**Kick-off: driverless baggage tow tractor**

Airport ground handlers can't find enough drivers for baggage trains. We will sell them a battery-electric tow tractor that runs between hall and stand by itself and can still be driven by hand, with two seats for people of 100 kg. Plan for 150 a year.

**Work**
- Tow a 20 t train, with 21 kN peak pull on dry concrete. Restart and park that train on a 5% ramp.
- Traction rating 23 kW on a 76.8 V battery, the class our customers' technicians service.
- At least 20 km/h alone. Apron rules cap a train at 15 km/h, from which an emergency stop must take no more than 18 m on the level.
- Near people it creeps at 0.1 m/s. On contact, the train must stop before anything hard touches them.
- An 8 h shift, hauling a full train for a quarter of the time.

**Fit**
- Drawbar eyes have 40 mm holes, stand at 305 or 400 mm, and weigh up to 100 kg at the nose. A recovery coupling at the front takes the same eyes.
- At most 3,500 mm long, 1,900 wide over mirrors and 2,300 high; at most 4,200 kg.
- Turn within a 4 m radius, measured at the outermost corner. At least 120 mm ground clearance.
- Charge from Type 2 posts to IEC 62196.

**Surroundings**
Outdoors all year, -20 to 40 °C, with rain, de-icing salt and rough joints in the concrete. Assessment will be to EN 12312-15 and ISO 3691-4.

**Money and means**
Build cost should stay under €120,000, and tooling under €80,000 in all. We have our own machining, welding, cutting, bending, painting and assembly. Regular suppliers cover forgings, castings, extrusions, pressings, plastics, rubber, gears, heat treatment, hydraulics and electronics.

# The design

**Pull needs weight**

I start with the ground. Pulling 21 kN at the hitch on dry concrete, with a friction of 0.8, needs about 27 kN on the driven wheels. I set the tractor's mass at 3,720 kg and aim for 63% on the rear axle, which is 23 kN at rest. A pull of 21 kN at a mean hitch height of 0.35 m over a 1.9 m wheelbase adds 3.9 kN. That is just enough, so mass is something I want, up to the 4,200 kg limit.

This settles the body. A tube frame with thin moulded panels would need moulds, and then slabs to replace the weight it saved. I weld the body from plate instead: 20 mm side plates in S235 are frame, skin and ballast at once, and the upright tail plate is 60 mm. Three flame-cut slabs add about 720 kg. At 150 a year, laser and press brake need no special dies, which is what the tooling limit asks for.

The battery stands between the axles, the seats over the rear axle and the electronics over the front one. People in the seats load the driven wheels.

**One motor, geared for both ends of the job**

The motor gives 106.5 N·m at 2,065 rpm, which is 23 kW, and 380 N·m at peak. Two wheel motors would save the differential but double the inverters and reducers, so they lose on price.

I choose 23.5:1. At peak the axle gets 380 × 23.5 × 0.9 = 8,040 N·m, or 23.9 kN at a 336 mm tyre radius. At 4,080 rpm the tractor runs at 22 km/h. One stage with a 17-tooth, module 4 pinion would need a wheel 1.6 m across, so there are two: 17:86 at module 2.5 and 17:79 at module 4. I stack the shafts upward to keep the case 150 mm off the ground. The motor then stays 45 mm under the seats' mounting bars, against 25 mm of axle travel.

Gears and gearbox shafts are case-hardened 16MnCr5. Each half shaft carries 4,020 N·m through a 39.2 mm neck, 340 MPa in nominal shear, hence induction-hardened 42CrMo4. Both halves of the gear case are one ductile iron casting, so 300 a year come from one pattern. Hubs are sand-cast too.

A spring-applied brake sits on the input shaft opposite the motor. Its 235 N·m become 235 × 23.5 / 0.336 = 16.4 kN at the ground.

**What the springs can't hold**

Both axles hang on leaf springs, which are cheap and locate the axle as well. At peak pull, though, 23.9 kN at the ground acts 446 mm below the main leaf. On the springs alone this puts 8.1 kN up or down on each eye, more than the eye carries at rest. So a torque rod lies 260 mm below the front half of each rear spring, and 105 mm inboard of it. It takes 23.9 × 446 / 260 / 2, about 21 kN, through rod ends good for 42.5 kN.

The front beam is a 120 × 80 × 6 hollow section in S355. A wheel load of 6.8 kN, taken 2.5 times for a rough joint, acts 355 mm outside the spring and gives about 89 MPa.

**Steering and stopping for two kinds of driver**

A separate steering actuator would need a changeover between computer and handwheel. I put a hollow-shaft servo on the column instead, so both turn the same hydraulic metering unit. The 60/40 double-rod cylinder gives 1,571 mm² × 10 MPa = 15.7 kN. At full lock that leaves about 550 N·m for each kingpin. Dragging a 6.8 kN wheel about a kingpin 100 mm away, at 0.8 friction, asks 540, so there is almost nothing to spare.

The locks are 50° inside and 41° outside. True rolling would want about 58° inside, so the tyres scrub at full lock. I accept this for a short linkage that stays 21° from dead centre.

The brake booster moves the pedal's push rod by itself or helps a foot. Stop buttons and bumper act on two loops. They brake first, and cut traction power only at standstill or after 8 s. If the booster reports no pressure within 0.5 s, the parking brake closes.

**Coupling**

Three 20 mm jaws at 95 mm pitch make both hitch levels, with one captive 38 mm pin, lifted by a lever on the tail. With 21 kN in the middle of a 95 mm span the pin sees 499 N·m, or 93 MPa. A removable pin on the nose serves recovery.

**Buying, cabling, building**

I buy the motor, differential, battery, bearings, springs, brakes, hydraulics, wheels, seats and sensors. The battery's 690 Ah make 53 kWh. Cables and hoses pass outboard of its feet, so it lifts straight out once it is unbolted and unplugged and the bonnet is off. Front brake hoses and sensor leads hang in loops inboard of the tyres, with slack for full lock. Glands grip the motor's and parking brake's cables where they leave the frame for the rear axle.

The frame is welded and painted first. Both axles are built aside and hung from below. Then come ballast and hitches, controls, electrics and battery, the cab on rubber pads, and the bonnet. Covers behind the driver's legs and between the tail lamps give access afterwards.

**Check against the brief**

The model that follows lacks the changes called for below; all of them hold up its release.

- Pull, 21 kN: the drive gives 23.9 kN at the tyres. At the 3,530 kg estimated below, grip gives (21.8 + 3.9) × 0.8 = 20.6 kN, so 190 kg of ballast must be added behind the rear axle. Grip is to be tested; on wet concrete it will fall short.
- Ramp, 5%: restarting takes 233 kN × (0.05 + 0.015 rolling) = 15.1 kN, within the drive's peak. Parking takes 11.6 kN of the brake's 16.4. Met on dry ground. Rain could let the rear wheels slide, so a parking brake must hold the front ones too. Restarting needs a friction of 0.6 at the rear wheels, 15.1 kN on the 25 they carry with the train pulling, so in rain it is to be tested. Long climbs heat the motor, since its continuous pull is only 6.7 kN.
- Rating, 23 kW at 76.8 V: met.
- Speed: 22 km/h alone, met. A full train at 15 km/h on the level takes 233 kN × 0.015 × 4.17 m/s = 14.6 kW at the wheels, met.
- Emergency stop, 18 m: I estimate 17 kN from the wheel brakes, so 12 m, or 15 m if the parking brake has to take over. To be tested.
- Contact at 0.1 m/s: an estimated 36 mm on the booster alone. The bumper stands 58 mm ahead of the front jaws and 48 ahead of the stop buttons on the nose, but its swept ends are only 50 mm deep and leave little margin; they must be as deep as its middle, at some 50 mm more turning radius. The mirrors and the buttons on the left flank stand outside its width, unpadded. Cameras must replace the mirrors, and the buttons be sunk into the flank. To be tested. The tail has no bumper, so coupling needs someone at the inching buttons beside it. All other driverless reversing must be locked out.
- Shift: two hours of hauling take 14.6 kW / 0.8 × 2 h = 36.5 kWh, and the electronics about 4, of 53. The rest must cover running alone, to be tested. The 5 kW charger needs some 11 h for a full charge.
- Drawbars: 305 and 400 mm at the tail, with a 38 mm pin in 40 mm eyes, met. The nose takes the same eyes on a 30 mm pin, but at 488 mm, so the drawbar has to be lifted for recovery. At 100 kg that risks crushed hands, so the front jaws must drop to the tail's levels and the bumper go beneath them, without a gap, both on a nose plate that reaches further down.
- Length 3,150 mm, and under 3,200 while the hitch lever swings; width 1,440 once the mirrors are gone; height 2,100 to the beacon on the raised roof. Met.
- Mass: 3,720 kg planned, met. I estimate the pieces at only about 3,530 before the extra ballast, and anything still missing would cost grip, so the scales must confirm it.
- Turning: about 3.6 m at the bumper's deepened corner, met by calculation.
- Ground clearance: 150 mm, met.
- Type 2 inlet: met.
- Seats: two, bolted to tapped bars under the well; 100 kg in each is to be tested.
- Weather and both standards: to be tested and assessed.
- Build cost and tooling: not costed. Untooled plate, slab ballast, a single motor and the shared casting pattern serve it.

Two more compromises are mine. The seats leave only about 960 mm from cushion to roof, and the right flank has no outside stop button; the nearest is in the doorway. Neither can stay: the roof must rise by 60 mm, to 2,100 overall, to clear tall drivers' heads, and that flank must get a sunk button.

design.py (build123d, millimetres) builds the pieces and their assembly, and ends with product, the parts list, where each made piece names the folder of its shop programs. Its other words: bodies: what moves as one, the first standing still; joins: how the copies of a body hold; joints: a tree, each at 0 in the pose drawn; stops: copies that meet at the end of a range; loops: pins that close a linkage; couples: gears, screws, belts and cables; rolls: how it runs on the floor; springs: their two ends; cables: drawn only; order: each copy with the way it comes from, and how far; show: about six seconds of the product at work; along: threaded on before the wire is fixed; bends: pressed aside as the other moves; carries: the load of its use; yearly: how many are made in a year; spec: the ratings, loads, sizes and flows of such a product; drives: what moves each axis; tools: tool points with their payload; unit: two parts of one bought reducer or screw; tolerances: datums, sizes and fits that matter, by piece. Part 1 of 7:

FILE: design.py
"""Driverless battery-electric baggage tow tractor, 20 t class.

x points forward, y to the left and z up, from the ground under the rear axle.
"""

import math
from functools import cache
from types import SimpleNamespace

from build123d import *


UP, DOWN, AHEAD, BACK, LEFT, RIGHT = (0, 0, 1), (0, 0, -1), (1, 0, 0), (-1, 0, 0), (0, 1, 0), (0, -1, 0)
SIDES = ((-1, "right"), (1, "left"))
ON_BASE = (Align.CENTER, Align.CENTER, Align.MIN)
HANGING = (Align.CENTER, Align.CENTER, Align.MAX)


def sin(degrees):
    return math.sin(math.radians(degrees))


def cos(degrees):
    return math.cos(math.radians(degrees))


def tan(degrees):
    return math.tan(math.radians(degrees))


def circle_of(across, count, start=0):
    """Points on a pitch circle."""
    return [(across / 2 * cos(start + 360 * k / count), across / 2 * sin(start + 360 * k / count)) for k in range(count)]


def rotated(point, degrees):
    """A point turned about the origin; a corner's radius goes with it."""
    x, y, *radius = point
    return (x * cos(degrees) - y * sin(degrees), x * sin(degrees) + y * cos(degrees), *radius)


def corners(x, y):
    return [(i * x, j * y) for i in (-1, 1) for j in (-1, 1)]


# ---------------------------------------------------------------- fasteners
CLEARANCE = {3: 3.4, 6: 6.6, 8: 9, 10: 11, 12: 13.5, 16: 17.5, 20: 22}
PITCH = {3: 0.5, 6: 1, 8: 1.25, 10: 1.5, 12: 1.75, 16: 2, 20: 2.5}
HEXAGON = {6: (10, 4, 5.2), 8: (13, 5.3, 6.8), 10: (16, 6.4, 8.4), 12: (18, 7.5, 10.8), 16: (24, 10, 14.8), 20: (30, 12.5, 18)}  # across flats, head, nut
SHOULDER_SCREW = {10: (8, 13, 16, 7), 12: (10, 16, 18, 9)}  # ISO 7379: thread, its length, head, its height
LEVER_T, END_PLAY = 10, 0.4  # plate and shoulder; the shoulder runs up to 0.25 longer
FACED_T = LEVER_T - END_PLAY  # a lever that turns on a shoulder screw is ground to this
TIGHT, CUP_GRIP = 0.01, 0.03  # on the radius of a bearing's seat: k6 or N7, and R7 for a taper roller cup
SLIP = 0.01  # on the radius of a spindle, so that its nut can move the cones: g6
DOWEL, SPRING_PIN = (12, 32), (12, 36)  # ISO 8734 and ISO 8752, in the faces that carry torque
DOWEL_SEAT = 11.97  # P7, in the blind hole that keeps the dowel
DOWEL_MATE, DOWEL_POSITION = 12.1, 0.04  # H7, in the piece that slips over the dowels; the zone of both holes about their pilot
LARGE_WASHER, EYE_WASHER = (6.4, 18, 1.6), (13, 37, 3)  # ISO 7093
RUNNING = 0.1  # on the diameter of a reamed pivot
SUNK_HEAD_D, END_THREAD = 22.4, 16  # ISO 10642 M10; depth of the M8 in a shaft's end
EAR_T = 4  # mounting flange of lamps, sensors and cased units
RIVET_NUT, RIVET_NUT_HEAD, RIVET_NUT_THREAD = (9, 14), (13, 1.5), 6.5  # M6, for tube walls: hole, length under the head
CLINCH_NUT, CLINCH_HOLE, STANDOFF_D = (11, 4), 8.7, 4.2  # M6 and M3, for sheet
THIN_NUT = {10: 5, 16: 8, 20: 10}  # ISO 4035
SHIM_T = 1

# ---------------------------------------------------------------- body
WHEELBASE = 1900
HALF_WIDTH = 720
SIDE_T = 20
INSIDE = HALF_WIDTH - SIDE_T
TAIL_X, NOSE_X = -525, 2300
SKIRT_Z, TAIL_BOTTOM, NOSE_BOTTOM = 246, 270, 350
PANEL_T, PANEL_BEND = 6, 24
DECK_Z, DECK_FRONT = 988, 271
TAIL_LEAN, KICK_LEAN = 21.5, 18.5
FLOOR_Z, FLOOR_T = 540, 15  # underside of the cab floor
SILL_Z = 556
KNEE_Z = FLOOR_Z + PANEL_T * sin(TAIL_LEAN)
KICK_Z = FLOOR_Z + PANEL_T * sin(KICK_LEAN)
DECK_BACK = TAIL_X + (DECK_Z - KNEE_Z) * tan(TAIL_LEAN)
KICK_X = DECK_FRONT + (DECK_Z - KICK_Z) * tan(KICK_LEAN)
BULKHEAD_X, COWL_KNEE, COWL_X, COWL_Z, SHELF_X, COWL_BEND = 880, 1065, 795, 1214, 700, 12
SEAM_Z, BONNET_FALL = 1009, 3.4
NOSE_TOP = SEAM_Z - (NOSE_X - BULKHEAD_X) * tan(BONNET_FALL)
REAR_ARCH = [(-412, TAIL_BOTTOM, 10), (-395, 490, 120), (-322, 622, 150), (-211, 706, 60), (236, 706, 60), (312, 590, 150), (390, 375, 150), (390, SKIRT_Z, 15)]
FRONT_ARCH = [(1572, SKIRT_Z, 15), (1603, 432, 200), (1686, 600, 120), (1752, 655, 60), (2138, 655, 50), (2182, 538, 200), (2256, NOSE_BOTTOM, 8)]
DOORWAY = [(748, COWL_Z, 5), (750, 990, 200), (811, 749, 150), (808, 612, 40), (614, SILL_Z, 200), (DECK_FRONT + (DECK_Z - SILL_Z) * tan(KICK_LEAN), SILL_Z, 20)]
CORNER_NOTCH_X, CORNER_NOTCH_Y, CORNER_NOTCH_Z = 2238, 625, (490, 790)
STEP_SLOT = (627, 428, 320, 42)  # x, z, length, height
VENTS, VENT = [(1090, 440), (1190, 440), (1375, 440)], (50, 16)
REFLECTORS, REFLECTOR = [(-478, 498), (0, 746), (WHEELBASE, 686)], (66, 36, 3)
CHARGE_PORT, INLET, INLET_HOLE, INLET_SCREWS, INLET_CAP = (1219, 902), (76, 56, 72), 58, corners(29, 29), (62, 5, 12)  # IEC 62196 Type 2: flange, body, depth
REAR_PLATE_T, REAR_PLATE_DROP, REAR_PLATE_TAB = 60, 225, 200  # the tail plate is ballast too
CROSS_WALL_X, CROSS_WALL_T = 405, 20
BELLY_T = 20
BELLY_TOP = SKIRT_Z + BELLY_T
DRAINS, DRAIN_D = [(x, s * 665) for x in (915, 1495) for s, _ in SIDES], 30  # in each corner of the battery bay's floor
WELL_X, WELL_Z, WELL_HALF = -130, 838, 620  # the seats stand in a well between the side plates, with 960 from cushion to roof
WELL_LIP = DECK_FRONT + (DECK_Z - WELL_Z) * tan(KICK_LEAN)
FRONT_WALL_X, FRONT_WALL_T = 1530, 20
FRONT_DECK_UNDER, FRONT_DECK_T = 670, 8
FRONT_DECK_Z = FRONT_DECK_UNDER + FRONT_DECK_T
NOSE_T = 20
LOUVRE, LOUVRE_Z, LOUVRE_Y = (190, 20), (735, 780, 825), (-215, 0, 215)
HATCH, HATCH_DOWN, HATCH_LAP, HATCH_T = (560, 210), 305, 30, 3  # to the oil filler, motor leads and brake release
TAIL_HATCH, TAIL_HATCH_UP = (740, 80), 370  # between the tail lamps, to their plugs and the tail's junction box
HAND_NOTCH = (140, 70)  # under the bonnet's grip
PORT_D, SMALL_PORT_D, GROMMET_D, LEAD_HOLE = 80, 30, 20, 16  # cable ways; a plug passes the first three, a socket the last
POWER_PORT_Z, SIGNAL_PORT_Z = 475, 370
POWER_WAYS = [(-18, 0, 16), (0, 0, 16), (18, 0, 16), (0, 22, 8), (0, -22, 6)]  # across, up, cable
SIGNAL_WAYS = [(0, 12, 10), (0, -12, 10), (-20, 0, 6), (20, 0, 6), (-24, 14, 6), (-8, 28, 6)]
HOSE_PORT, DASH_PORT, AXLE_PORT, WHEEL_PORT, CAB_PORT, NOSE_PORT = (630, 796), (60, 960), (1915, 70), (1950, 410), (-250, 510), (2245, 150)
KEEL_W = 160  # ties the cross wall to the belly against the torque rods' thrust
BALLAST, BALLAST_AT, BALLAST_BOLTS = (420, 400, 200), (648, 290), [(0, -110), (0, 110)]
TAIL_BALLAST, TAIL_BALLAST_Z, TAIL_BALLAST_BOLTS = (520, 240, 200), 405, [(-200, 0), (200, 0)]

# ---------------------------------------------------------------- suspension
RAIL_W, RAIL_WALL = 80, 6
LEAF_W, EYE_D, EYE_BOLT, HANGER_T, SHACKLE_GAP, SHACKLE_SLEEVE_D, SHACKLE_BUSH_D = 60, 36, 16, 8, 84, 20, 25
SHACKLE_BUSH_L = SHACKLE_GAP - 0.4
CLAMP_T, U_BOLT_D, U_BOLT_Y, U_BOLT_TAIL, U_BOLT_THREAD = 15, 12, 36.25, 22, 40
CENTRE_BOLT_D = 16
BUMP_STOP, STOP_PAD = (50, 30, 40), (50, 10)  # foot, tip, height
DAMPER_EYE, DAMPER_BOSS, DAMPER_BOSS_D, DAMPER_LUG_T, DAMPER_TUBE, DAMPER_ROD = 25, 28, 40, 20, 205, 201
DAMPER_EYE_D, DAMPER_BUSH_D, DAMPER_SLEEVE = 42, 34, (12.2, 22, 36)  # the sleeve stands out of the bonded bush, so that the eye follows the axle's roll: 1.9 degrees at the rear, 4.5 in front
AXLE_TUBE_D, AXLE_TUBE_WALL = 108, 10
BEAM_W, BEAM_H, BEAM_WALL, BEAM_HALF = 80, 120, 6, 390
REAR = SimpleNamespace(name="rear", x=0, z=336, track=1160, spring_y=375, half=330, seat=402, leaves=6, leaf_t=8, eye_z=495, travel=25,
                       rail_z=600, rail_h=120, u_half=(AXLE_TUBE_D + U_BOLT_D) / 2, damper_low=(-115, 296), damper_top=(-200, 600))
FRONT = SimpleNamespace(name="front", x=WHEELBASE, z=270, track=1220, spring_y=255, half=300, seat=370, leaves=7, leaf_t=5, eye_z=455, travel=40,
                        rail_z=590, rail_h=160, u_half=(BEAM_W + U_BOLT_D) / 2, damper_low=(1985, 270), damper_top=(2050, 590))
TORQUE_ROD_Y, TORQUE_ROD_DROP, TORQUE_BAR = 270, 260, (30, 230, 32)  # a rod under each rear spring's front half, and parallel to it, takes the wind-up: 21 kN at peak torque; flats, length, thread
ROD_END = SimpleNamespace(d=20, pitch=1.5, ball=34.93, ball_w=25, head=50, head_w=18, reach=78, thread=47)  # ISO 12240-4, series K
TORQUE_LUG_T, TORQUE_LUG_R, TORQUE_LUG_GAP, TORQUE_LUG_ROOT, TORQUE_BOLT = 12, 26, ROD_END.ball_w + 0.2, 120, (90, 46)  # ISO 4014: length, thread

# ---------------------------------------------------------------- wheels
WHEEL_STUD_L, WHEEL_STUD_PITCH, SPIGOT_PLAY = 50, 1.5, 0.2  # the hub's spigot centres the wheel
WHEEL_NUT = {12: (19, 26, 16), 16: (24, 34, 19)}  # flat collar nuts: across flats, collar, height
REAR_TYRE = SimpleNamespace(r=REAR.z, width=190, rim_r=152.4, rim_w=126, disc=40, disc_t=10, bore=161, studs=circle_of(225, 10), stud=16, lugs=30)  # 7.00-12
FRONT_TYRE = SimpleNamespace(r=FRONT.z, width=160, rim_r=114.3, rim_w=102, disc=17, disc_t=8, bore=91, studs=circle_of(139.7, 5), stud=12, lugs=26)  # 6.00-9

# ---------------------------------------------------------------- drive axle
TAPER = {30205: (25, 52, 16.25, 15, 13), 30206: (30, 62, 17.25, 16, 14), 30207: (35, 72, 18.25, 17, 15),
         30209: (45, 85, 20.75, 19, 16), 30211: (55, 100, 22.75, 21, 18), 30212: (60, 110, 23.75, 22, 19)}  # ISO 355: bore, outside, width, cone, cup
CONE_CORNER = {30207: 1.5, 30212: 2}  # ISO 355: the cones that lie over a spindle's fillet, and its radius
DIFF_BEARING, LAY_BEARING, INPUT_BEARING, REAR_HUB_BEARING, FRONT_INNER_BEARING, FRONT_OUTER_BEARING = 30211, 30209, 30206, 30212, 30207, 30205
FINAL_MODULE, FINAL_TEETH, FIRST_MODULE, FIRST_TEETH, PINION_TEETH = 4, 79, 2.5, 86, 17
BACKLASH = 0.15
SPLINE, INPUT_SPLINE = (1, 42), (0.8, 34)  # module and teeth, on the half shafts and on both ends of the input shaft
GEARBOX_Y = -60  # motor and brake end 67 short of the rails: the axle's roll takes 14, and drawing either off its spline 63
LAY_U = FINAL_MODULE * (FINAL_TEETH + PINION_TEETH) / 2  # shafts above the axle
INPUT_U = LAY_U + FIRST_MODULE * (FIRST_TEETH + PINION_TEETH) / 2
CONE_SEAT = 70  # the cones' backs, each side of the split
FINAL_FACE, FINAL_WEB, LAY_PINION_FACE, FIRST_FACE, INPUT_PINION_FACE = (-55, 10), (-30, -5), (-58, 13), (20, 60), (17, 63)
DIFF_D, DIFF_FLANGE_D, DIFF_FLANGE_T, RING_CIRCLE = 150, 220, 14, 186
RING_BOLTS, RING_PINS = circle_of(RING_CIRCLE, 10), circle_of(RING_CIRCLE, 5, 18)  # at peak torque each pin has 17 of its 52 kN
CASE_BIG_R, CASE_SMALL_R, CASE_WALL, CASE_ROOF, CASE_DEPTH, CASE_FACE, CASE_FLANGE_T, CASE_DRAFT = 180, 102, 12, 18, 73, 105, 14, 2
CASE_BOSSES = [((0, 0), 95), ((LAY_U, 0), 54), ((INPUT_U, 0), 82)]
CASE_PLUGS, PLUG_BOSS_R = [(-132, 0), (110, 95), (180, 100)], 18  # drain; level, at which the first gear dips 20; filler or breather
DOWEL_DEPTH, DOWEL_PILOT_D = 12.5, 8.5  # each dowel is shut in between two steps, and can be driven out
CASE_RIM, CASE_LUG, CASE_LUG_R, CASE_LUG_T, SPOT_FACE_D = 6, 16, 15, 16, 22
TUBE_PILOT, LAY_RELIEF, MOTOR_PILOT, MOTOR_PILOT_DEPTH, INPUT_SEAL = 84, 70, 70, 7, (30, 47, 7)
LAY_RELIEF_DEPTH, OIL_WAY, OIL_WAY_OVER = 2, (24, 10), 8  # a slot over each upper cup leads splashed oil behind it, to the rollers' small ends and the seal
TUBE_CIRCLE, TUBE_DOWEL_DEPTH = 156, 15
TUBE_BOLTS, TUBE_DOWELS = circle_of(TUBE_CIRCLE, 8, 22.5), circle_of(TUBE_CIRCLE, 4)
MOTOR_PLATE_SCREWS, MOTOR_BOLTS = circle_of(136, 6), corners(102, 102)
MOTOR_PLATE, MOTOR_PLATE_T, MOTOR_D, MOTOR_L, MOTOR_FLANGE_T = 240, 15, 250, 208, 14
MOTOR_GLANDS, MOTOR_SOCKET = [(-62, 160, z) for z in (55, 100, 145)], (-62, 160, 185)
BRAKE_D, BRAKE_L, BRAKE_SCREWS = 217, 87, circle_of(196, 6, 30)
BRAKE_SOCKET = (0, -BRAKE_D / 2 - 14, 60)
SHIM_BORE = {DIFF_BEARING: 80, LAY_BEARING: 65, INPUT_BEARING: 50}  # DIN 988
INPUT_HALF, INPUT_NECK_R, INPUT_NECK_END, INPUT_NECK_FILLET, SEAL_LEAD, LAY_SEAT_D, LAY_KEY_AT = 162, 12.5, 120, 4, 2, 50, 43
KEY = {"lay": (14, 9, 45, 5.5), "column": (8, 7, 32, 4), "wheel": (6, 6, 25, 3.5)}  # DIN 6885 A: width, height, length, seat depth
TUBE_FLANGE_T, TUBE_END, TUBE_BORE, TUBE_PLUG, BRACKET_SEAT_D = 18, 440, 92, 30, 106  # the tube is bored and turned where something fits it
HUB_IN, HUB_FACE, HUB_OUT, HUB_D, HUB_FLANGE_T = 470, REAR.track / 2 + REAR_TYRE.disc, 632, 160, 18
HUB_CONES, HUB_SEAL, HUB_NUT = (490, 614), (90, 110, 12), (60, 2, 80, 11)  # nut KM12
TAB_WASHER = {60: (1.5, 8, 3), 25: (1.25, 5, 2.5)}  # MB12 and MB5: thickness, width and depth of the keyway for the inner tab
HUB_CIRCLE, DRIVE_DOWEL_DEPTH, DRIVE_PILOT = 136, 16, 5
DRIVE_BOLTS, DRIVE_DOWELS = circle_of(HUB_CIRCLE, 8), circle_of(HUB_CIRCLE, 4, 22.5)
DISC_BOLTS, DISC_DOWELS = circle_of(HUB_CIRCLE, 6, 30), circle_of(HUB_CIRCLE, 3)  # the bolts' friction holds 2,500 N m of the caliper's 2,090; alone, each dowel would have 10 kN
DRIVE_FLANGE_T, HUB_COVER_T, HUB_COVER_HOLE = 25, 4, 13  # ISO 273 fine: the heads of the drive flange's bolts bear on the cover
DISC_D, DISC_T, DISC_REGISTER, DISC_DOWEL_HOLE = 290, 16, (HUB_D + 0.1, 172, 5), 12.3  # the register centres the disc on the hub's barrel
SHAFT_IN, SHAFT_OUT, SHAFT_SPLINES, SHAFT_RELIEF = 11, HUB_OUT + DRIVE_FLANGE_T, (50, 28), 30
CALIPER_Y, CALIPER_BRACKET_T, CALIPER_BOLTS, WHEEL_SENSOR_AT = 424, 12, [(-100, -75), (-100, 75)], (88, 0)
CALIPER_BOLT = SimpleNamespace(d=12, pitch=1.25, length=25, flats=16, head=11.5, flange=(26.6, 3))  # DIN 6921, class 10.9, drawn up to 70 kN
CALIPER_DROP = 25  # degrees below level, so that a socket passes under the spring to the upper bolt
TUBE_R = AXLE_TUBE_D / 2
TUBE_PLUG_R = TUBE_BORE / 2 + TIGHT


def tip_radius(module, teeth):
    return module * (teeth + 2) / 2


def spline_bore_radius(module, teeth):
    return module * (teeth / 2 - 0.9)


def cup_seat(bearing):
    """The radius of the bore that a bearing's cup is pressed into."""
    return TAPER[bearing][1] / 2 - CUP_GRIP


def seat_z(bearing):
    """The back of a bearing's cup in the gear case."""
    return CONE_SEAT + TAPER[bearing][2]


def oil_ways():
    """The middle and the floor of the slot at each bearing above the oil level."""
    return [(u + cup_seat(bearing) + OIL_WAY_OVER - OIL_WAY[0] / 2, seat_z(bearing) + SHIM_T + LAY_RELIEF_DEPTH) for u, bearing in ((LAY_U, LAY_BEARING), (INPUT_U, INPUT_BEARING))]


# Turned sections: (radius, height) or (radius, height, chamfer).
FINAL_R, FIRST_R = tip_radius(FINAL_MODULE, FINAL_TEETH), tip_radius(FIRST_MODULE, FIRST_TEETH)
LAY_R, INPUT_R, SPLINE_R = tip_radius(FINAL_MODULE, PINION_TEETH), tip_radius(FIRST_MODULE, PINION_TEETH), tip_radius(*SPLINE)
SPLINE_BORE_R, INPUT_SPLINE_R = spline_bore_radius(*SPLINE), tip_radius(*INPUT_SPLINE)
LAY_SEAT_R = LAY_SEAT_D / 2 + 0.035  # the first gear is shrunk on
LAY_JOURNAL, INPUT_JOURNAL = (TAPER[name][0] / 2 + TIGHT for name in (LAY_BEARING, INPUT_BEARING))
REAR_JOURNAL, INNER_JOURNAL, OUTER_JOURNAL = (TAPER[name][0] / 2 - SLIP for name in (REAR_HUB_BEARING, FRONT_INNER_BEARING, FRONT_OUTER_BEARING))
FINAL_BORE_R, FINAL_RIM_R, WEB_FILLET, RIM_HOLES, RIM_HOLE_D = DIFF_D / 2 + 0.02, 118, 3, circle_of(268, 6), 9
FINAL_GEAR = [(FINAL_BORE_R, FINAL_WEB[0], 1), (FINAL_RIM_R, FINAL_WEB[0]), (FINAL_RIM_R, FINAL_FACE[0]), (FINAL_R, FINAL_FACE[0], 1), (FINAL_R, FINAL_FACE[1], 1),
              (FINAL_RIM_R, FINAL_FACE[1]), (FINAL_RIM_R, FINAL_WEB[1]), (FINAL_BORE_R, FINAL_WEB[1], 1)]
FIRST_GEAR = [(LAY_SEAT_D / 2, LAY_PINION_FACE[1], 1), (38, LAY_PINION_FACE[1], 1), (38, FIRST_FACE[0]), (FIRST_R, FIRST_FACE[0], 1), (FIRST_R, FIRST_FACE[1], 1),
              (38, FIRST_FACE[1]), (38, CONE_SEAT, 1), (LAY_SEAT_D / 2, CONE_SEAT, 0.5)]
LAYSHAFT = [(0, -seat_z(LAY_BEARING)), (LAY_JOURNAL, -seat_z(LAY_BEARING), 1), (LAY_JOURNAL, -CONE_SEAT), (27, -CONE_SEAT, 0.5), (27, LAY_PINION_FACE[0]), (LAY_R, LAY_PINION_FACE[0], 1),
            (LAY_R, LAY_PINION_FACE[1], 1), (LAY_SEAT_R, LAY_PINION_FACE[1]), (LAY_SEAT_R, CONE_SEAT - 0.5, 1), (LAY_JOURNAL, CONE_SEAT - 0.5),
            (LAY_JOURNAL, seat_z(LAY_BEARING), 1), (0, seat_z(LAY_BEARING))]
INPUT_SHAFT = [(0, -INPUT_HALF), (INPUT_SPLINE_R, -INPUT_HALF, 1), (INPUT_SPLINE_R, -CASE_FACE), (INPUT_JOURNAL, SEAL_LEAD - CASE_FACE), (INPUT_JOURNAL, -CONE_SEAT), (17.5, -CONE_SEAT, 0.5),
               (17.5, INPUT_PINION_FACE[0]), (INPUT_R, INPUT_PINION_FACE[0], 1), (INPUT_R, INPUT_PINION_FACE[1], 1), (17.5, INPUT_PINION_FACE[1]), (17.5, CONE_SEAT, 0.5),
               (INPUT_JOURNAL, CONE_SEAT), (INPUT_JOURNAL, CASE_FACE - SEAL_LEAD), (INPUT_SPLINE_R, CASE_FACE), (INPUT_SPLINE_R, INPUT_HALF, 1), (0, INPUT_HALF)]
INPUT_SPLINES = [(-INPUT_HALF, INPUT_NECK_FILLET - INPUT_NECK_END), (INPUT_NECK_END - INPUT_NECK_FILLET, INPUT_HALF)]  # 30 MPa on the flanks at peak torque
TUBE_PILOT_R, TUBE_FLANGE_R = TUBE_PILOT / 2 - 0.03, 94
TUBE_FLANGE = [(25, -6, 1), (TUBE_PILOT_R, -6, 1), (TUBE_PILOT_R, 0), (TUBE_FLANGE_R, 0, 1), (TUBE_FLANGE_R, TUBE_FLANGE_T, 1), (TUBE_PLUG_R, TUBE_FLANGE_T),
               (TUBE_PLUG_R, TUBE_FLANGE_T + TUBE_PLUG, 1), (25, TUBE_FLANGE_T + TUBE_PLUG, 1)]
SPINDLE_SHOULDER, SPINDLE_THREAD = HUB_CONES[0] - TUBE_END, (HUB_CONES[1] - TUBE_END - 3, HUB_OUT - TUBE_END - 3)
REAR_SPINDLE = [(23, -TUBE_PLUG, 1), (TUBE_PLUG_R, -TUBE_PLUG, 1), (TUBE_PLUG_R, 0), (BRACKET_SEAT_D / 2, 0), (BRACKET_SEAT_D / 2, 10, 1), (HUB_SEAL[0] / 2, 10), (HUB_SEAL[0] / 2, SPINDLE_SHOULDER - 4, 2),
                (37, SPINDLE_SHOULDER - 4), (37, SPINDLE_SHOULDER, 0.5), (REAR_JOURNAL, SPINDLE_SHOULDER), (REAR_JOURNAL, SPINDLE_THREAD[0] - 2),
                (HUB_NUT[0] / 2, SPINDLE_THREAD[0] - 1), (HUB_NUT[0] / 2, SPINDLE_THREAD[1], 1.5), (23, SPINDLE_THREAD[1], 1)]
REAR_CUPS = (HUB_CONES[0] + TAPER[REAR_HUB_BEARING][2] - HUB_IN, HUB_CONES[1] - TAPER[REAR_HUB_BEARING][2] - HUB_IN)
REAR_CUP_R, REAR_SPIGOT_R, FRONT_SPIGOT_R = cup_seat(REAR_HUB_BEARING), (REAR_TYRE.bore - SPIGOT_PLAY) / 2, (FRONT_TYRE.bore - SPIGOT_PLAY) / 2
REAR_HUB = [(REAR_CUP_R, 0, 1), (HUB_D / 2, 0, 1), (HUB_D / 2, HUB_FACE - HUB_FLANGE_T - HUB_IN), (132, HUB_FACE - HUB_FLANGE_T - HUB_IN, 1), (132, HUB_FACE - HUB_IN, 1),
            (REAR_SPIGOT_R, HUB_FACE - HUB_IN), (REAR_SPIGOT_R, HUB_OUT - HUB_IN, 1), (REAR_CUP_R, HUB_OUT - HUB_IN, 1), (REAR_CUP_R, REAR_CUPS[1]), (48, REAR_CUPS[1]),
            (48, REAR_CUPS[0]), (REAR_CUP_R, REAR_CUPS[0])]
DRIVE_PILOT_R = REAR_CUP_R - 0.03
DRIVE_FLANGE = [(SPLINE_BORE_R, 0, 0.5), (47, 0), (47, -DRIVE_PILOT, 0.5), (DRIVE_PILOT_R, -DRIVE_PILOT, 1), (DRIVE_PILOT_R, 0), (HUB_D / 2, 0, 1),
                (HUB_D / 2, DRIVE_FLANGE_T, 1), (SPLINE_BORE_R, DRIVE_FLANGE_T, 0.5)]
SHAFT_NECK_R, SHAFT_NECK_FILLET = 19.6, 6  # 410 MPa in the fillets at peak torque, in an induction-hardened case
SHAFT_L, LONG_SHAFT_L = (SHAFT_OUT - SHAFT_IN - s * GEARBOX_Y for s, _ in SIDES)
TUBE_L, LONG_TUBE_L = (TUBE_END - CASE_FACE - TUBE_FLANGE_T - s * GEARBOX_Y for s, _ in SIDES)


def half_shaft_section(length):
    return [(0, 0), (SPLINE_R, 0, 1), (SPLINE_R, length, 1), (0, length)]


def half_shaft_splines(length):
    """Each spline runs out in its neck."""
    return [(0, SHAFT_SPLINES[0] + SHAFT_NECK_FILLET), (length - SHAFT_SPLINES[1] - SHAFT_NECK_FILLET, length)]


def axle_tube_section(length):
    raw, bore, deep, seat = TUBE_R - AXLE_TUBE_WALL, TUBE_BORE / 2, TUBE_PLUG + 2, length - TUBE_END + CALIPER_Y
    return [(bore, 0, 0.5), (TUBE_R, 0), (TUBE_R, seat), (BRACKET_SEAT_D / 2, seat), (BRACKET_SEAT_D / 2, length, 0.5), (bore, length, 0.5), (bore, length - deep),
            (raw, length - deep - 4), (raw, deep + 4), (bore, deep)]


# ---------------------------------------------------------------- steer axle
KINGPIN_Y, KINGPIN_D, KING_BUSH, THRUST = 510, 25, (25, 28, 25), (25, 47, 15)
FORK_T, FORK_ROOT, FORK_EYE_R, FORK_BORES = 25, 310, 33, (24, 25)  # the kingpin is pressed into both; its lower end is the smaller, to pass the bushes
KING_SHIM_T, KING_RUNNING_D, KING_BUSH_BORE, KING_GRIP = 2, 24.97, 25.03, 0.04  # the shims take up what the beam's height is off; f7 in ISO 3547 bushes
KNUCKLE, KNUCKLE_W, KNUCKLE_LOW, KNUCKLE_TOP = 70, 130, -BEAM_H / 2 + KING_SHIM_T + 0.1, BEAM_H / 2 - THRUST[2]
KNUCKLE_STOCK, SPINDLE_PILOT, SPINDLE_BOLTS, SPINDLE_DOWELS, SPINDLE_DOWEL_DEPTH = 1, (50, 8), corners(48, 32), [(-40, 0), (40, 0)], 15  # they hold the brake too: 2,000 N m by friction alone
ARM_L, ARM_TOE, ARM_T, ARM_EYE_R, LINK_L, LINK_W, LINK_T = 135, 4, 20, 25, 210, 44, 10
LINK_BOLT, LINK_SLEEVE, LINK_BUSH_D = 16, (16.2, 25, 22), 28  # each link is two plates, clamped on a sleeve at each end: friction holds 30 kN of the cylinder's 15.7
RAM_BACK, RAM_STROKE, RAM_HALF, RAM_D, RAM_BORE, RAM_ROD = 135, 92, 150, 72, 60, 40  # 50 degrees inside, 41 outside: 3,010 radius, and the link 21 degrees short of dead centre
ARM_EYE = (-ARM_L * cos(ARM_TOE), -ARM_L * sin(ARM_TOE))
ROD_EYE_Y = KINGPIN_Y + ARM_EYE[1] - math.sqrt(LINK_L**2 - (RAM_BACK + ARM_EYE[0]) ** 2)
RAM_PAD, RAM_BOLTS, RAM_FOOT_T, RAM_PORT_Y = (250, 140, 20), corners(100, 54), 15, 120
ANGLE_SENSOR_Y, ANGLE_SCALE = 40, (25, 47, 1.2, 120)  # radii, thickness, degrees
COLLAR, COLLAR_D = (KNUCKLE / 2, 47), 138  # along the spindle, from the kingpin
FRONT_CONES, FRONT_SEAL, FRONT_NUT, BACKPLATE_T = (68, 136), (50, 72, 8), (25, 1.5, 38, 7), 6  # nut KM5
FRONT_HUB_SPAN, FRONT_FLANGE, DRUM_WEB_T = (58, 156), (96, 110), 7
CAP_THREAD = (68, 2, 12)  # diameter, pitch, length
FRONT_THREAD = (FRONT_CONES[1] - 3.5, 150)
SPINDLE_PILOT_R = SPINDLE_PILOT[0] / 2 - 0.02
FRONT_SPINDLE = [(0, COLLAR[0] - SPINDLE_PILOT[1]), (SPINDLE_PILOT_R, COLLAR[0] - SPINDLE_PILOT[1], 1), (SPINDLE_PILOT_R, COLLAR[0]), (COLLAR_D / 2, COLLAR[0], 1),
                 (COLLAR_D / 2, COLLAR[1], 1), (25, COLLAR[1]), (25, FRONT_CONES[0] - 1.5, 0.5), (22, FRONT_CONES[0] - 1.5), (22, FRONT_CONES[0]), (INNER_JOURNAL, FRONT_CONES[0]),
                 (INNER_JOURNAL, 88), (16.5, 89), (13.5, 115), (OUTER_JOURNAL, 116), (OUTER_JOURNAL, FRONT_THREAD[0] - 2), (FRONT_NUT[0] / 2, FRONT_THREAD[0] - 1), (FRONT_NUT[0] / 2, FRONT_THREAD[1], 1), (0, FRONT_THREAD[1])]
FRONT_CUPS = (FRONT_CONES[0] + TAPER[FRONT_INNER_BEARING][2], FRONT_CONES[1] - TAPER[FRONT_OUTER_BEARING][2])
INNER_CUP_R, OUTER_CUP_R = cup_seat(FRONT_INNER_BEARING), cup_seat(FRONT_OUTER_BEARING)
FRONT_HUB = [(INNER_CUP_R, FRONT_HUB_SPAN[0], 0.5), (45, FRONT_HUB_SPAN[0], 1), (45, FRONT_FLANGE[0]), (86, FRONT_FLANGE[0], 1), (86, FRONT_FLANGE[1], 1), (FRONT_SPIGOT_R, FRONT_FLANGE[1]), (FRONT_SPIGOT_R, 128, 1), (CAP_THREAD[0] / 2, 128),
             (CAP_THREAD[0] / 2, FRONT_HUB_SPAN[1], 1.5), (OUTER_CUP_R, FRONT_HUB_SPAN[1], 0.5), (OUTER_CUP_R, FRONT_CUPS[1]), (22, FRONT_CUPS[1]), (22, FRONT_CUPS[0] + 8), (31, FRONT_CUPS[0] + 2),
             (31, FRONT_CUPS[0]), (INNER_CUP_R, FRONT_CUPS[0])]
FORK_TOP = BEAM_H / 2 + FORK_T
KING_SEATS = [((FORK_BORES[0] + KING_GRIP) / 2, -FORK_TOP, 0.5 - BEAM_H / 2), (KING_RUNNING_D / 2, 0.5 - BEAM_H / 2, BEAM_H / 2), ((FORK_BORES[1] + KING_GRIP) / 2, BEAM_H / 2 + 1, FORK_TOP)]  # radius, from, to
KINGPIN = [(0, -FORK_TOP), (*KING_SEATS[0][:2], 1), KING_SEATS[0][::2], *((r, z) for r, *ends in KING_SEATS[1:] for z in ends), (16, FORK_TOP), (16, FORK_TOP + 5), (0, FORK_TOP + 5)]

# ---------------------------------------------------------------- controls
DRIVER_Y, HANDWHEEL_AT, HANDWHEEL_D, COLUMN_LEAN, COLUMN_L = 330, (500, 1290), 340, 30, 480
COLUMN_FOOT = (HANDWHEEL_AT[0] + COLUMN_L * sin(COLUMN_LEAN), HANDWHEEL_AT[1] - COLUMN_L * cos(COLUMN_LEAN))
COLUMN_PLATE_T, SERVO_H, COLUMN_TOP, COLUMN_BOLTS, COLUMN_KEYS = 10, 80, 420, corners(29, 29), (-26, 40, 438)  # metering unit flange: four M10 on 82
COLUMN_PLATE_BEND = 16
COLUMN_BEARING = (20, 42, 12)  # 6004
COLUMN_SEAT_R, COLUMN_SHOULDER = COLUMN_BEARING[1] / 2 - TIGHT, COLUMN_TOP - 18  # each ring lies between a shoulder and a circlip
BORE_CLIP = SimpleNamespace(groove=44.5, groove_w=1.85, t=1.75, band=4.1, lug=5.9, hole=2.5, inside=True)  # DIN 472, 42
SHAFT_CLIP = SimpleNamespace(groove=19, groove_w=1.3, t=1.2, band=2.6, lug=4, hole=2, inside=False)  # DIN 471, 20
CLIP_ROOM, CLIP_MOUTH = 0.1, 40  # from the ring to the groove; degrees between the lugs
COLUMN_GROOVES = COLUMN_SHOULDER + COLUMN_BEARING[2] + CLIP_ROOM
COLUMN_TUBE = [(20, SERVO_H + COLUMN_PLATE_T), (25, SERVO_H + COLUMN_PLATE_T, 0.5), (25, COLUMN_TOP, 1), (COLUMN_SEAT_R, COLUMN_TOP, 0.5), (COLUMN_SEAT_R, COLUMN_SHOULDER), (20, COLUMN_SHOULDER)]
COLUMN_END, COLUMN_JOURNAL = 455, (COLUMN_BEARING[0] + TIGHT) / 2  # k5, against a shoulder
COLUMN_SHAFT = [(0, -46), (12.5, -46, 1), (12.5, COLUMN_SHOULDER), (COLUMN_JOURNAL, COLUMN_SHOULDER), (COLUMN_JOURNAL, COLUMN_END, 1), (0, COLUMN_END)]
PEDAL_PIVOT, PEDAL_Y, PEDAL_DROP, BRAKE_STROKE = (790, 980), 220, 80, 32
PEDAL_TOE, PEDAL_FACE_LEAN, PEDAL_PAD = (-113, -280), 25, (90, 60, 6)
BOOSTER_BOLTS, BOOSTER_FLANGE_T, BOOSTER_L = corners(45, 45), 10, 165
BOOSTER_MOUTH, BOOSTER_BORE, BRAKE_PISTON = 20, 32, (25, 55)
BRAKE_ROD_D, BRAKE_BALL_D, BRAKE_BALL_IN = 10, 14, 40  # the push rod swings 3 degrees on its ball in the piston
BRAKE_ROD_L = BULKHEAD_X + BRAKE_BALL_IN - PEDAL_PIVOT[0]
CLEVIS_W, CLEVIS_L, CLEVIS_THROAT, CLEVIS_PIN = 20, 38, 30, 10  # it straddles the pedal arm
DASH_T, DASH_BEND, DASH_HALF, DASH_LINE, DASH_SCREWS, DASH_ROW = 3, 4, 600, [(625, 1150), (655, COWL_Z + 3), (733, COWL_Z + 3)], (-560, -180, 180, 560), 686
SEAT_Y, SEAT_X, SEAT_BOLTS, SEAT_BAR = 330, 70, corners(140, 265), (330, 40, 10)  # tapped bars under the well
SEAT_UNDER, SEAT_THREAD, SEAT_LEAD = 30, 14, -90  # the pan of the cushion carries the driver's seat switch, whose lead goes down behind it

# ---------------------------------------------------------------- hitches
HITCH_PLATE, HITCH_Z, HITCH_BOLTS = (340, 240, 20), 352.5, corners(135, 70)
JAW_T, JAW_PITCH, JAW_R, JAW_ROOT = 20, 95, 55, 100  # levels at 305 and 400
PIN_X, PIN_D, PIN_LIFT, PIN_TIP, PIN_EYE_Z, PIN_FLAT, GUIDE_H = -675, 38, 200, 242, 530, 4, 40  # for 40 mm drawbar eyes
GUIDE_D, GUIDE_BORE, JAW_HOLE, STOP_HEAD_D = 50, 38.3, 39.5, 13
PIN_GUIDE = [(GUIDE_BORE / 2, 0), (GUIDE_D / 2, 0), (GUIDE_D / 2, GUIDE_H, 0.5), (GUIDE_BORE / 2, GUIDE_H, 1)]
JAW_TOP = HITCH_Z + JAW_PITCH + JAW_T / 2
PIN_SEAT = JAW_TOP + GUIDE_H - PIN_TIP
HITCH_PIN = [(0, 0), (PIN_D / 2, 0, 6), (PIN_D / 2, PIN_SEAT), (25, PIN_SEAT, 0.5), (25, PIN_SEAT + 8, 1), (20, PIN_SEAT + 8), (20, PIN_EYE_Z + 18 - PIN_TIP, 2), (0, PIN_EYE_Z + 18 - PIN_TIP)]
LEVER_PIVOT, LEVER_EYE, LINK_KNEE, LEVER_GRIP, LEVER_W = (-500, 775), (-645, 640), (-607, 592), 45, 32
LEVER_BRACKET_Y, GRIP_STUD = FACED_T + END_PLAY / 2 - PIN_FLAT, 9  # the lever's outer face lies in line with the pin's flat
PLUNGER_R, PLUNGER_THREAD, PLUNGER_PIN, PLUNGER_TRAVEL = 40, (16, 1.5, 26), 8, 8  # index plunger, on the far side of the lever
LEVER_L, HITCH_LINK_L = math.dist(LEVER_PIVOT, LEVER_EYE), math.dist(LEVER_EYE, (PIN_X, PIN_EYE_Z))
FRONT_JAW_Z, FRONT_PIN_OUT, FRONT_JAW_R, FRONT_MOUTH_W, KEEPER_D, KEEPER_UP = (430, 525), 28, 34, 160, 8, 12  # the drawbar's eye reaches into the nose plate
BUMPER, BUMPER_CORNER, BUMPER_BOLTS = (55, 120), (50, 130), [(0, y) for y in (-600, -300, -100, 100, 300, 600)]  # height and depth, 58 ahead of the jaws; depth and length of its swept ends
FRONT_PIN = [(0, 0), (15, 0, 5), (15, 135), (22, 135, 0.5), (22, 150, 3), (0, 150)]


def lever_angle(lift):
    """The hitch lever's direction from +x toward +z, with the pin lifted so far."""
    dx, dz = PIN_X - LEVER_PIVOT[0], PIN_EYE_Z + lift - LEVER_PIVOT[1]
    reach = math.hypot(dx, dz)
    return math.degrees(math.atan2(dz, dx) - math.acos((LEVER_L**2 + reach**2 - HITCH_LINK_L**2) / (2 * LEVER_L * reach)))


LEVER_STOP = tuple(40 * a + (LEVER_W + STOP_HEAD_D) / 2 * b for a, b in ((cos(lever_angle(PIN_LIFT)), sin(lever_angle(PIN_LIFT))), (sin(lever_angle(PIN_LIFT)), -cos(lever_angle(PIN_LIFT)))))
LEVER_SWING, PLUNGER_AT = lever_angle(0) - lever_angle(PIN_LIFT), (PLUNGER_R * cos(lever_angle(0)), PLUNGER_R * sin(lever_angle(0)))

# ---------------------------------------------------------------- cab
CAB_HALF, CAB_T, ROOF_Z, CAB_CORNER, CAB_TUBE = 690, 3, 1890, 25, (60, 40, 3)
CAB_INSIDE, UNDER_ROOF = CAB_HALF - CAB_T, ROOF_Z - CAB_T
TUBE_Y = CAB_INSIDE - CAB_TUBE[1] / 2
PAD_T, PAD_FREE, PAD_SLEEVE_D, FOOT_T, PAD, PAD_CORNER = 6, 7, 18, 8, (44, 100), 6  # a sleeve in each pad takes the bolt's pull
CAB_BACK_X, CAB_BACK_LEAN, WING_FRONT, POST_X, RAIL_BACK = -345, 4.5, (-125, -145), -177, -245
CAB_BOLTS = [(-240, 635, DECK_Z), (762, 615, COWL_Z)]
PILLAR_X, SCREEN_LEAN, SILL_W = 768, 17, 66
PILLAR_Z = COWL_Z + PAD_T + FOOT_T
PILLAR_L = (UNDER_ROOF - PILLAR_Z) / cos(SCREEN_LEAN)
WINDSCREEN, WINDSCREEN_UP = (1250, 520, 50), 315  # opening: width, height, corner; its middle up the frame
REAR_WINDOW, REAR_WINDOW_UP = (1040, 545, 50), 512
GLASS_LAP, GLASS_T, SEAL_T, SEAL_LAP = 15, 5, 3, 24
WIPER_AT, WIPER_PARK, WIPER_L, WIPER_SCREWS = (150, PILLAR_L - 74), 195, 470, [(0, -35), (0, 35)]
CAP_X, CAP_HALF, CAP_Z, CAP_T, CAP_DRAFT, CAP_POSTS = (-40, 604), 600, (1909, 1963), 3, 12, [(x, y) for x in (60, 480) for y in (-380, 380)]
CAP_HOLE = 10  # the cap grows and shrinks under its washers, whose screws are only snug (0.5 N m)
MIRROR_UP, MIRROR_SCREWS = 110, [(0, -30), (0, 30)]
BEACON_AT, ANTENNA_AT, CAMERA_ARM, REAR_SENSOR_AT = (-185, 470), (270, 490), (-390, -200, 605), (-425, 600, 1090)
RADIO_AT, STEREO_AT, STEREO_BRACKET_W = (270, 0), (608, -60, 1725), 250  # the lenses look level through the wiped glass
HITCH_CAMERA_AT, HITCH_CAMERA_LEAD, REAR_SONAR_AT = (230, 205, 56), 275, (480, 480)  # y, up the tail and off it; the sonars stand on the upright rear plate
ROOF_LEAD, BACK_LEAD = (CAMERA_ARM[1] + 40, CAMERA_ARM[2]), (-REAR_SENSOR_AT[1], (REAR_SENSOR_AT[2] + 30 - DECK_Z - PAD_T) / cos(CAB_BACK_LEAN))

# ---------------------------------------------------------------- bonnet
BONNET_X, BONNET_Z, BONNET_L, BONNET_H, BONNET_T, BONNET_BEND = 896, 1062, 1404, 50, 2, 23
BONNET_HINGE, HINGE_Y, HINGE_BLOCK_T, HINGE_BOLTS, BONNET_OPEN = (900, 1042), 500, 15, (-50, -26), 50
STIFFENER, STIFFENER_AT = (40, 20, 2), (100, 565, 960, 1358)
GRIP_D, GRIP_L, STRUT_LUG_T = 16, 640, 15
STRUT_TOP, STRUT_FOOT, STRUT_BOSS, STRUT_BOSS_D, STRUT_TUBE = (1400, 987), (1010, 912), 30, 30, 255  # arms of 148 shut and 158 open: 50 N lift the bonnet, and 285 N m hold its 228 up
STRUT_D, STRUT_ROD_D, STRUT_EYE, STRUT_LOCK = 22, 10, 9.5, (24, 28)  # the left strut has a locking tube against wind and frost
COWL_SEAL, COWL_SEAL_T, COWL_SEAL_HALF = (1090, 1072, 912), 2, 695  # top and knee on the cowl, and the tip of its lip on the bonnet
LATCH_AT, LATCH_DEPTH, LATCH_SCREWS, STOP_SHELF, BONNET_STOP_Y = 1300, 82, [(0, -30), (0, 30)], (54, 70, 10), 450
COWL_LEAD = 52  # down the cowl's slope
COWL_LIDAR, NOSE_LIDAR, LIDAR_D, LIDAR_H, LIDAR_SCREWS = (910, 635, 1156), (2258, 661), 80, 72, [(-38, -38), (-38, 38)]

# ---------------------------------------------------------------- electrics
BATTERY, BATTERY_X, BATTERY_BOLTS, BATTERY_FOOT_T = (460, 1160, 650), 1290, corners(195, 605), 10
REAR_ROW, FRONT_ROW, SOCKET_L, SOCKET_Z = 1810, 2020, 14, 30  # the faces each side of the cable aisle
CASED = {  # length, width, height, sockets
    "Traction inverter": (240, 280, 150, 10), "Charger": (200, 280, 110, 4), "Converter": (200, 120, 70, 2), "Buffer battery": (180, 170, 170, 3),
    "Vehicle controller": (180, 220, 55, 13), "Driving computer": (200, 180, 110, 6), "Steering pump": (220, 420, 190, 4), "Network switch": (110, 200, 50, 6),
    "Inertial unit": (70, 70, 50, 1), "Horn": (90, 90, 50, 1), "Junction box": (44, 260, 32, 0), "Antenna": (130, 130, 52, 0), "Radio antenna": (100, 100, 44, 0),
    "Beacon": (110, 110, 150, 0), "Camera": (50, 44, 50, 0), "Stereo camera": (60, 200, 60, 0), "Rear sensor": (70, 60, 88, 0), "Headlamp": (110, 170, 36, 0),
    "Tail lamp": (70, 190, 24, 0), "Sonar": (36, 36, 22, 0), "Stop station": (56, 56, 46, 0), "Inching station": (56, 100, 40, 0),
    "Key switch": (44, 44, 30, 0), "Touch screen": (50, 90, 20, 0), "Accelerator": (120, 70, 24, 1), "Wiper motor": (56, 110, 62, 1), "Seat switch": (44, 44, 18, 1),
    "Main fuse": (120, 40, 58, 0), "Contactor": (66, 66, 58, 0), "Fuse block": (56, 144, 44, 5)}
STEM_D, STEM = 14, {  # a keyed M12 socket on a stem that reaches through the panel
    "Antenna": 12, "Radio antenna": 12, "Beacon": 12, "Tail lamp": 18, "Key switch": 18, "Touch screen": 18,
    "Stop station": 28, "Inching station": 28, "Headlamp": 28, "Bumper edge": 28, "Sonar": 72}
NOSE_STOP, FLANK_STOP, INCHING_AT = (560, 890), (-300, 880), (-300, 790)  # whoever couples stands beside the left rear corner, clear of the drawbar's gap
LENS_AT = {"Headlamp": 26, "Tail lamp": 12, "Beacon": 34}
FAN, FAN_SCREWS, FAN_SOCKET, EXTRACTOR_AT = (180, 160, 50), corners(76, 76), (98, 0, 30), (-595, 420)  # flange, bore, height
FINS = (25, 7, 50)  # the inverter's slots: 0.6 m2, which its 750 W warm by 25 K under the fan
JUNCTION_WAYS = 12
BOX_AT, BOX, BOX_T, BOX_LIFT, BOX_FOOT = (1685, -95), (250, 300, 110), 2, 12, 42
BOX_RIM, BOX_RIM_T, BOX_LID_T, GASKET_T, GASKET_FREE = 16, 6, 3, 2.5, 3
BOX_SCREWS = corners(BOX[0] / 2 - 35, BOX[1] / 2 + BOX_FOOT - 12)
LID_X, LID_Y = BOX[0] / 2 + BOX_RIM / 2, BOX[1] / 2 + BOX_RIM / 2

LID_SCREWS = [*corners(LID_X, LID_Y), *corners(LID_X, 50), (0, -LID_Y), (0, LID_Y)]
ENTRY, ENTRY_HOLE, ENTRY_Z, ENTRY_SCREWS = (288, 88, 14), (250, 72), 48, corners(135, 22)  # the cable entry in the front wall
BOX_LANES = {"booster": 38, "brake": 58, "dash": 78, "inverter": 98, "supply": 118}  # where the stop board's leads leave
FUSE_AT, CONTACTOR_AT, FUSE_BLOCK_AT, FUSE_STUD, CONTACTOR_STUD, BUSBAR_T = (-45, -104), (-50, -8), (60, -54), 42, 18, 4
BATTERY_CABLE, FUSED_CABLES = 18, (6, 14, 14, 8, 12)  # 95 mm2; precharge, charger, battery, converter and pump
LUG_L, LUG_D = 50, 20
LUG_Z = CASED["Main fuse"][2] + LUG_D / 2
EARTH_AT, EARTH_LUG = (1980, -378), (24, 8, 2)  # length, barrel, palm
BOARD_AT, BOARD, BOARD_HOLES, BOARD_LIFT = (-30, 96), (160, 100, 1.6), corners(75, 45), 10
BOARD_TERMINALS = {"supply": (64, 22), "brake": (60, -38), "pump": (30, -38), "dash": (5, -38), "booster": (-17, -38), "inverter": (-41, -38), "coil": (-60, -38)}


# ================================================================ helpers
def at(x, y, z, up=UP, along=None):
    """A place whose z points up and whose x points along."""
    return Plane((x, y, z), x_dir=along or (LEFT if abs(up[0]) > 0.5 else AHEAD), z_dir=up).location


def upright(x, y, z, side, thickness):
    """The place of a lengthwise plate that is drawn in x and z and stands outward from y on that side."""
    return at(x, side * y + (thickness if side > 0 else 0), z, RIGHT)


def spots(place, points, z=0):
    return [place * Pos(x, y, z) for x, y in points]


def relative(point, origin):
    return (point[0] - origin[0], point[1] - origin[1])


def outline(points):
    """A sketch through corners (x, y) or (x, y, radius)."""
    with BuildSketch() as sketch:
        Polygon(*[p[:2] for p in points], align=None)
        for x, y, radius in (p for p in points if len(p) > 2):
            fillet(sketch.vertices().sort_by_distance((x, y, 0))[0], radius)
    return sketch.sketch


def sharp(sketch, vertex):
    """Whether two edges of a sketch meet at an angle there."""
    ways = [edge % end for edge in sketch.edges() for end in (0, 1) if (edge @ end - Vector(vertex)).length < 1e-4]
    return ways[0].cross(ways[1]).length > 0.05


def chamfered(section):
    """A turned section with its chamfers as corners of their own."""
    points = []
    for k, corner in enumerate(section):
        if len(corner) == 2:
            points.append(corner)
            continue
        for other in (section[k - 1], section[(k + 1) % len(section)]):
            share = corner[2] / math.dist(corner[:2], other[:2])
            points.append((corner[0] + (other[0] - corner[0]) * share, corner[1] + (other[1] - corner[1]) * share))
    return points


def turned(section):
    with BuildPart() as part:
        with BuildSketch(Plane.XZ):
            Polygon(*chamfered(section), align=None)
        revolve(axis=Axis.Z)
    return part.part


def folded(line, thickness, radius):
    """The section of a bent sheet that lies to the right of the line, with that inside radius."""
    ways = [math.atan2(b[1] - a[1], b[0] - a[0]) for a, b in zip(line, line[1:])]
    near, far = [], []
    for (x, y), before, after in zip(line, [ways[0], *ways], [*ways, ways[-1]]):
        turn = math.remainder(after - before, math.tau)
        reach, mean = thickness / math.cos(turn / 2), before + turn / 2
        radii = [(), ()] if abs(turn) < 1e-6 else [(radius + thickness,), (radius,)][:: 1 if turn < 0 else -1]
        near.append((x, y, *radii[0]))
        far.append((x + reach * math.sin(mean), y - reach * math.cos(mean), *radii[1]))
    return outline(near + far[::-1])


def eye_and_root(root_a, root_b, radius):
    """A lug: an eye at the origin, with straight flanks to the two ends of its root."""
    hand = math.copysign(1, root_a[0] * root_b[1] - root_a[1] * root_b[0])
    angles = [math.atan2(y, x) + way * math.acos(radius / math.hypot(x, y)) for (x, y), way in ((root_a, -hand), (root_b, hand))]
    a, b = [(radius * math.cos(angle), radius * math.sin(angle)) for angle in angles]
    away = -Vector(root_a).normalized() - Vector(root_b).normalized()
    with BuildSketch() as sketch:
        with BuildLine():
            Polyline(a, root_a, root_b, b)
            ThreePointArc(b, away.normalized() * radius, a)
        make_face()
    return sketch.sketch


def lug(root_a, root_b, radius, hole, thickness):
    with BuildPart() as part:
        with BuildSketch():
            add(eye_and_root(root_a, root_b, radius))
            Circle(hole / 2, mode=Mode.SUBTRACT)
        extrude(amount=thickness)
    return part.part


def link(length, width, hole, thickness):
    with BuildPart() as part:
        with BuildSketch():
            SlotCenterPoint((length / 2, 0), (length, 0), width)
            with Locations((0, 0), (length, 0)):
                Circle(hole / 2, mode=Mode.SUBTRACT)
        extrude(amount=thickness)
    return part.part


def box_tube(width, height, wall, length, start=0, end=0):
    """A hollow section along z from 0; each end is mitred so that it moves by tan(angle) times x."""
    with BuildPart() as part:
        with BuildSketch(Plane.XY.offset(-width)):
            RectangleRounded(width, height, 2 * wall)
            RectangleRounded(width - 2 * wall, height - 2 * wall, wall, mode=Mode.SUBTRACT)
        extrude(amount=length + 2 * width)
        split(bisect_by=Plane((0, 0, 0), z_dir=(-sin(start), 0, cos(start))), keep=Keep.TOP)
        split(bisect_by=Plane((0, 0, length), z_dir=(-sin(end), 0, cos(end))), keep=Keep.BOTTOM)
    return part.part


def ring(bore, outside, width):
    with BuildPart() as part:
        with BuildSketch():
            Circle(outside / 2)
            Circle(bore / 2, mode=Mode.SUBTRACT)
        extrude(amount=width)
    return part.part


@cache
def blind_thread(d, depth, pitch=None):
    """The room of a blind tapped hole under z = 0, with its tapping drill three pitches deeper."""
    pitch = pitch or PITCH[d]
    with BuildPart() as part:
        Cylinder(d / 2, depth, align=HANGING)
        Cylinder((d - pitch) / 2, depth + 3 * pitch, align=HANGING)
    return part.part


def flank(module, teeth, backlash, radii):
    """Half the angle of an involute tooth of 20 degrees at each radius."""
    pitch = module * teeth / 2
    involute = lambda r: math.tan(angle := math.acos(min(pitch * cos(20) / r, 1))) - angle
    return [math.degrees((math.pi * module / 2 - backlash) / 2 / pitch + involute(pitch) - involute(r)) for r in radii]


def toothed(module, teeth, backlash=BACKLASH, over=0.0):
    """The section of a spur gear with a tooth on +x; over carries the flanks past the tip."""
    pitch = module * teeth / 2
    root, tip = pitch - 1.25 * module, pitch + module + over
    start = max(pitch * cos(20), root + 0.4 * module)
    radii = (start, (start + tip) / 2, tip)
    low, middle, high = flank(module, teeth, backlash, radii)
    gap = 180 / teeth
    foot = gap - 0.3 * (gap - low)
    polar = lambda r, angle: Vector(r * cos(angle), r * sin(angle))
    edges = []
    for a in (2 * gap * k for k in range(teeth)):
        for way in (-1, 1):
            edges.append(Edge.make_three_point_arc(*(polar(r, a + way * half) for r, half in zip(radii, (low, middle, high)))))
            knee = polar(root + 0.2 * module, a + way * (low + 0.26 * (foot - low)))
            edges.append(Edge.make_three_point_arc(polar(start, a + way * low), knee, polar(root, a + way * foot)))
        edges.append(Edge.make_line(polar(tip, a - high), polar(tip, a + high)))
        edges.append(Edge.make_line(polar(root, a + foot), polar(root, a + 2 * gap - foot)))
    return Face(Wire(edges))


def tooth_gaps(module, teeth, face):
    """What the hob takes from a blank between two heights."""
    with BuildPart() as part:
        with BuildSketch(Plane.XY.offset(face[0])):
            Circle(tip_radius(module, teeth) + 1)
            add(toothed(module, teeth, over=0.2), mode=Mode.SUBTRACT)
        extrude(amount=face[1] - face[0])
    return part.part


def spline_bore(module, teeth):
    """Corners of a broached spline, with 0.1 of play on each flank."""
    bore, tip = spline_bore_radius(module, teeth), tip_radius(module, teeth)
    radii = (bore + 0.1, (bore + tip) / 2 + 0.2, tip + 0.3)
    halves = flank(module, teeth, BACKLASH - 0.2, radii)
    tooth = [(r, -half) for r, half in zip(radii, halves)] + [(r, half) for r, half in zip(radii, halves)][::-1]
    return [(r * cos(a + 360 * k / teeth), r * sin(a + 360 * k / teeth)) for k in range(teeth) for r, a in tooth]


def key_place(key, shaft_d, z):
    """Where a parallel key lies in its seat, on the +x side of a shaft along z."""
    return at(shaft_d / 2 - KEY[key][3], 0, z, AHEAD, UP)


def keyway_top(key, shaft_d):
    return shaft_d / 2 - KEY[key][3] + KEY[key][1] + 0.3


def keyed_bore(key, shaft_d, play=0.04):
    with BuildSketch() as sketch:
        Circle((shaft_d + play) / 2)
        Rectangle(keyway_top(key, shaft_d), KEY[key][0] + play, align=(Align.MIN, Align.CENTER))
    return sketch.sketch


def clip_band(clip):
    """The inner and outer diameter of a circlip in its groove."""
    return (clip.groove - 2 * clip.band, clip.groove) if clip.inside else (clip.groove, clip.groove + 2 * clip.band)


def case_outline(grow):
    """The gear case seen along its shafts, grown beyond its wall."""
    big, small = CASE_BIG_R + grow, CASE_SMALL_R + grow
    a, b = case_flank(0, grow), case_flank(1, grow)
    with BuildSketch() as sketch:
        with BuildLine():
            ThreePointArc(a, (-big, 0), (a[0], -a[1]))
            Line((a[0], -a[1]), (b[0], -b[1]))
            ThreePointArc((b[0], -b[1]), (INPUT_U + small, 0), b)
            Line(b, a)
        make_face()
    return sketch.sketch


def case_flank(share, grow):
    angle = math.acos((CASE_BIG_R - CASE_SMALL_R) / INPUT_U)
    radius = CASE_BIG_R + (CASE_SMALL_R - CASE_BIG_R) * share + grow
    return (INPUT_U * share + radius * math.cos(angle), radius * math.sin(angle))


def mirrored(points):
    return [(x, way * y) for x, y in points for way in (-1, 1)]


CASE_BOLTS = mirrored([*(((CASE_BIG_R + CASE_LUG) * cos(a), (CASE_BIG_R + CASE_LUG) * sin(a)) for a in (148, 104)), case_flank(0.15, CASE_LUG), case_flank(0.65, CASE_LUG),
                       *((INPUT_U + (CASE_SMALL_R + CASE_LUG) * cos(a), (CASE_SMALL_R + CASE_LUG) * sin(a)) for a in (72, 28))])
CASE_DOWELS = mirrored([case_flank(0.4, CASE_LUG)])


def ears(unit):
    """The screw holes in the flange of a cased unit."""
    length, width = CASED[unit][:2]
    return corners(length / 2 - 20, width / 2 + 10) if length > 150 else [(0, -width / 2 - 10), (0, width / 2 + 10)]


def cover_screws(opening):
    return [(k * (opening[0] / 2 - 10), s * (opening[1] + HATCH_LAP) / 2) for k in (-1, 0, 1) for s in (-1, 1)]


def socket_row(unit):
    length, width, _, count = CASED[unit]
    return [(length / 2, width * ((k + 0.5) / count - 0.5), min(SOCKET_Z, CASED[unit][2] / 2 + 2)) for k in range(count)]


def junction_row():
    return [(0, CASED["Junction box"][1] * ((k + 0.5) / JUNCTION_WAYS - 0.5), CASED["Junction box"][2]) for k in range(JUNCTION_WAYS)]


def spring_top(axle):
    return axle.seat + axle.leaves * axle.leaf_t


def main_leaf(axle):
    """The height of the main leaf's middle, over the axle."""
    return spring_top(axle) - axle.leaf_t / 2


def torque_eyes(s):
    """A torque rod's ball on the axle, and the one on the frame."""
    return [Vector(x, s * TORQUE_ROD_Y, z - TORQUE_ROD_DROP) for x, z in ((REAR.x, main_leaf(REAR)), (REAR.x + REAR.half, REAR.eye_z))]
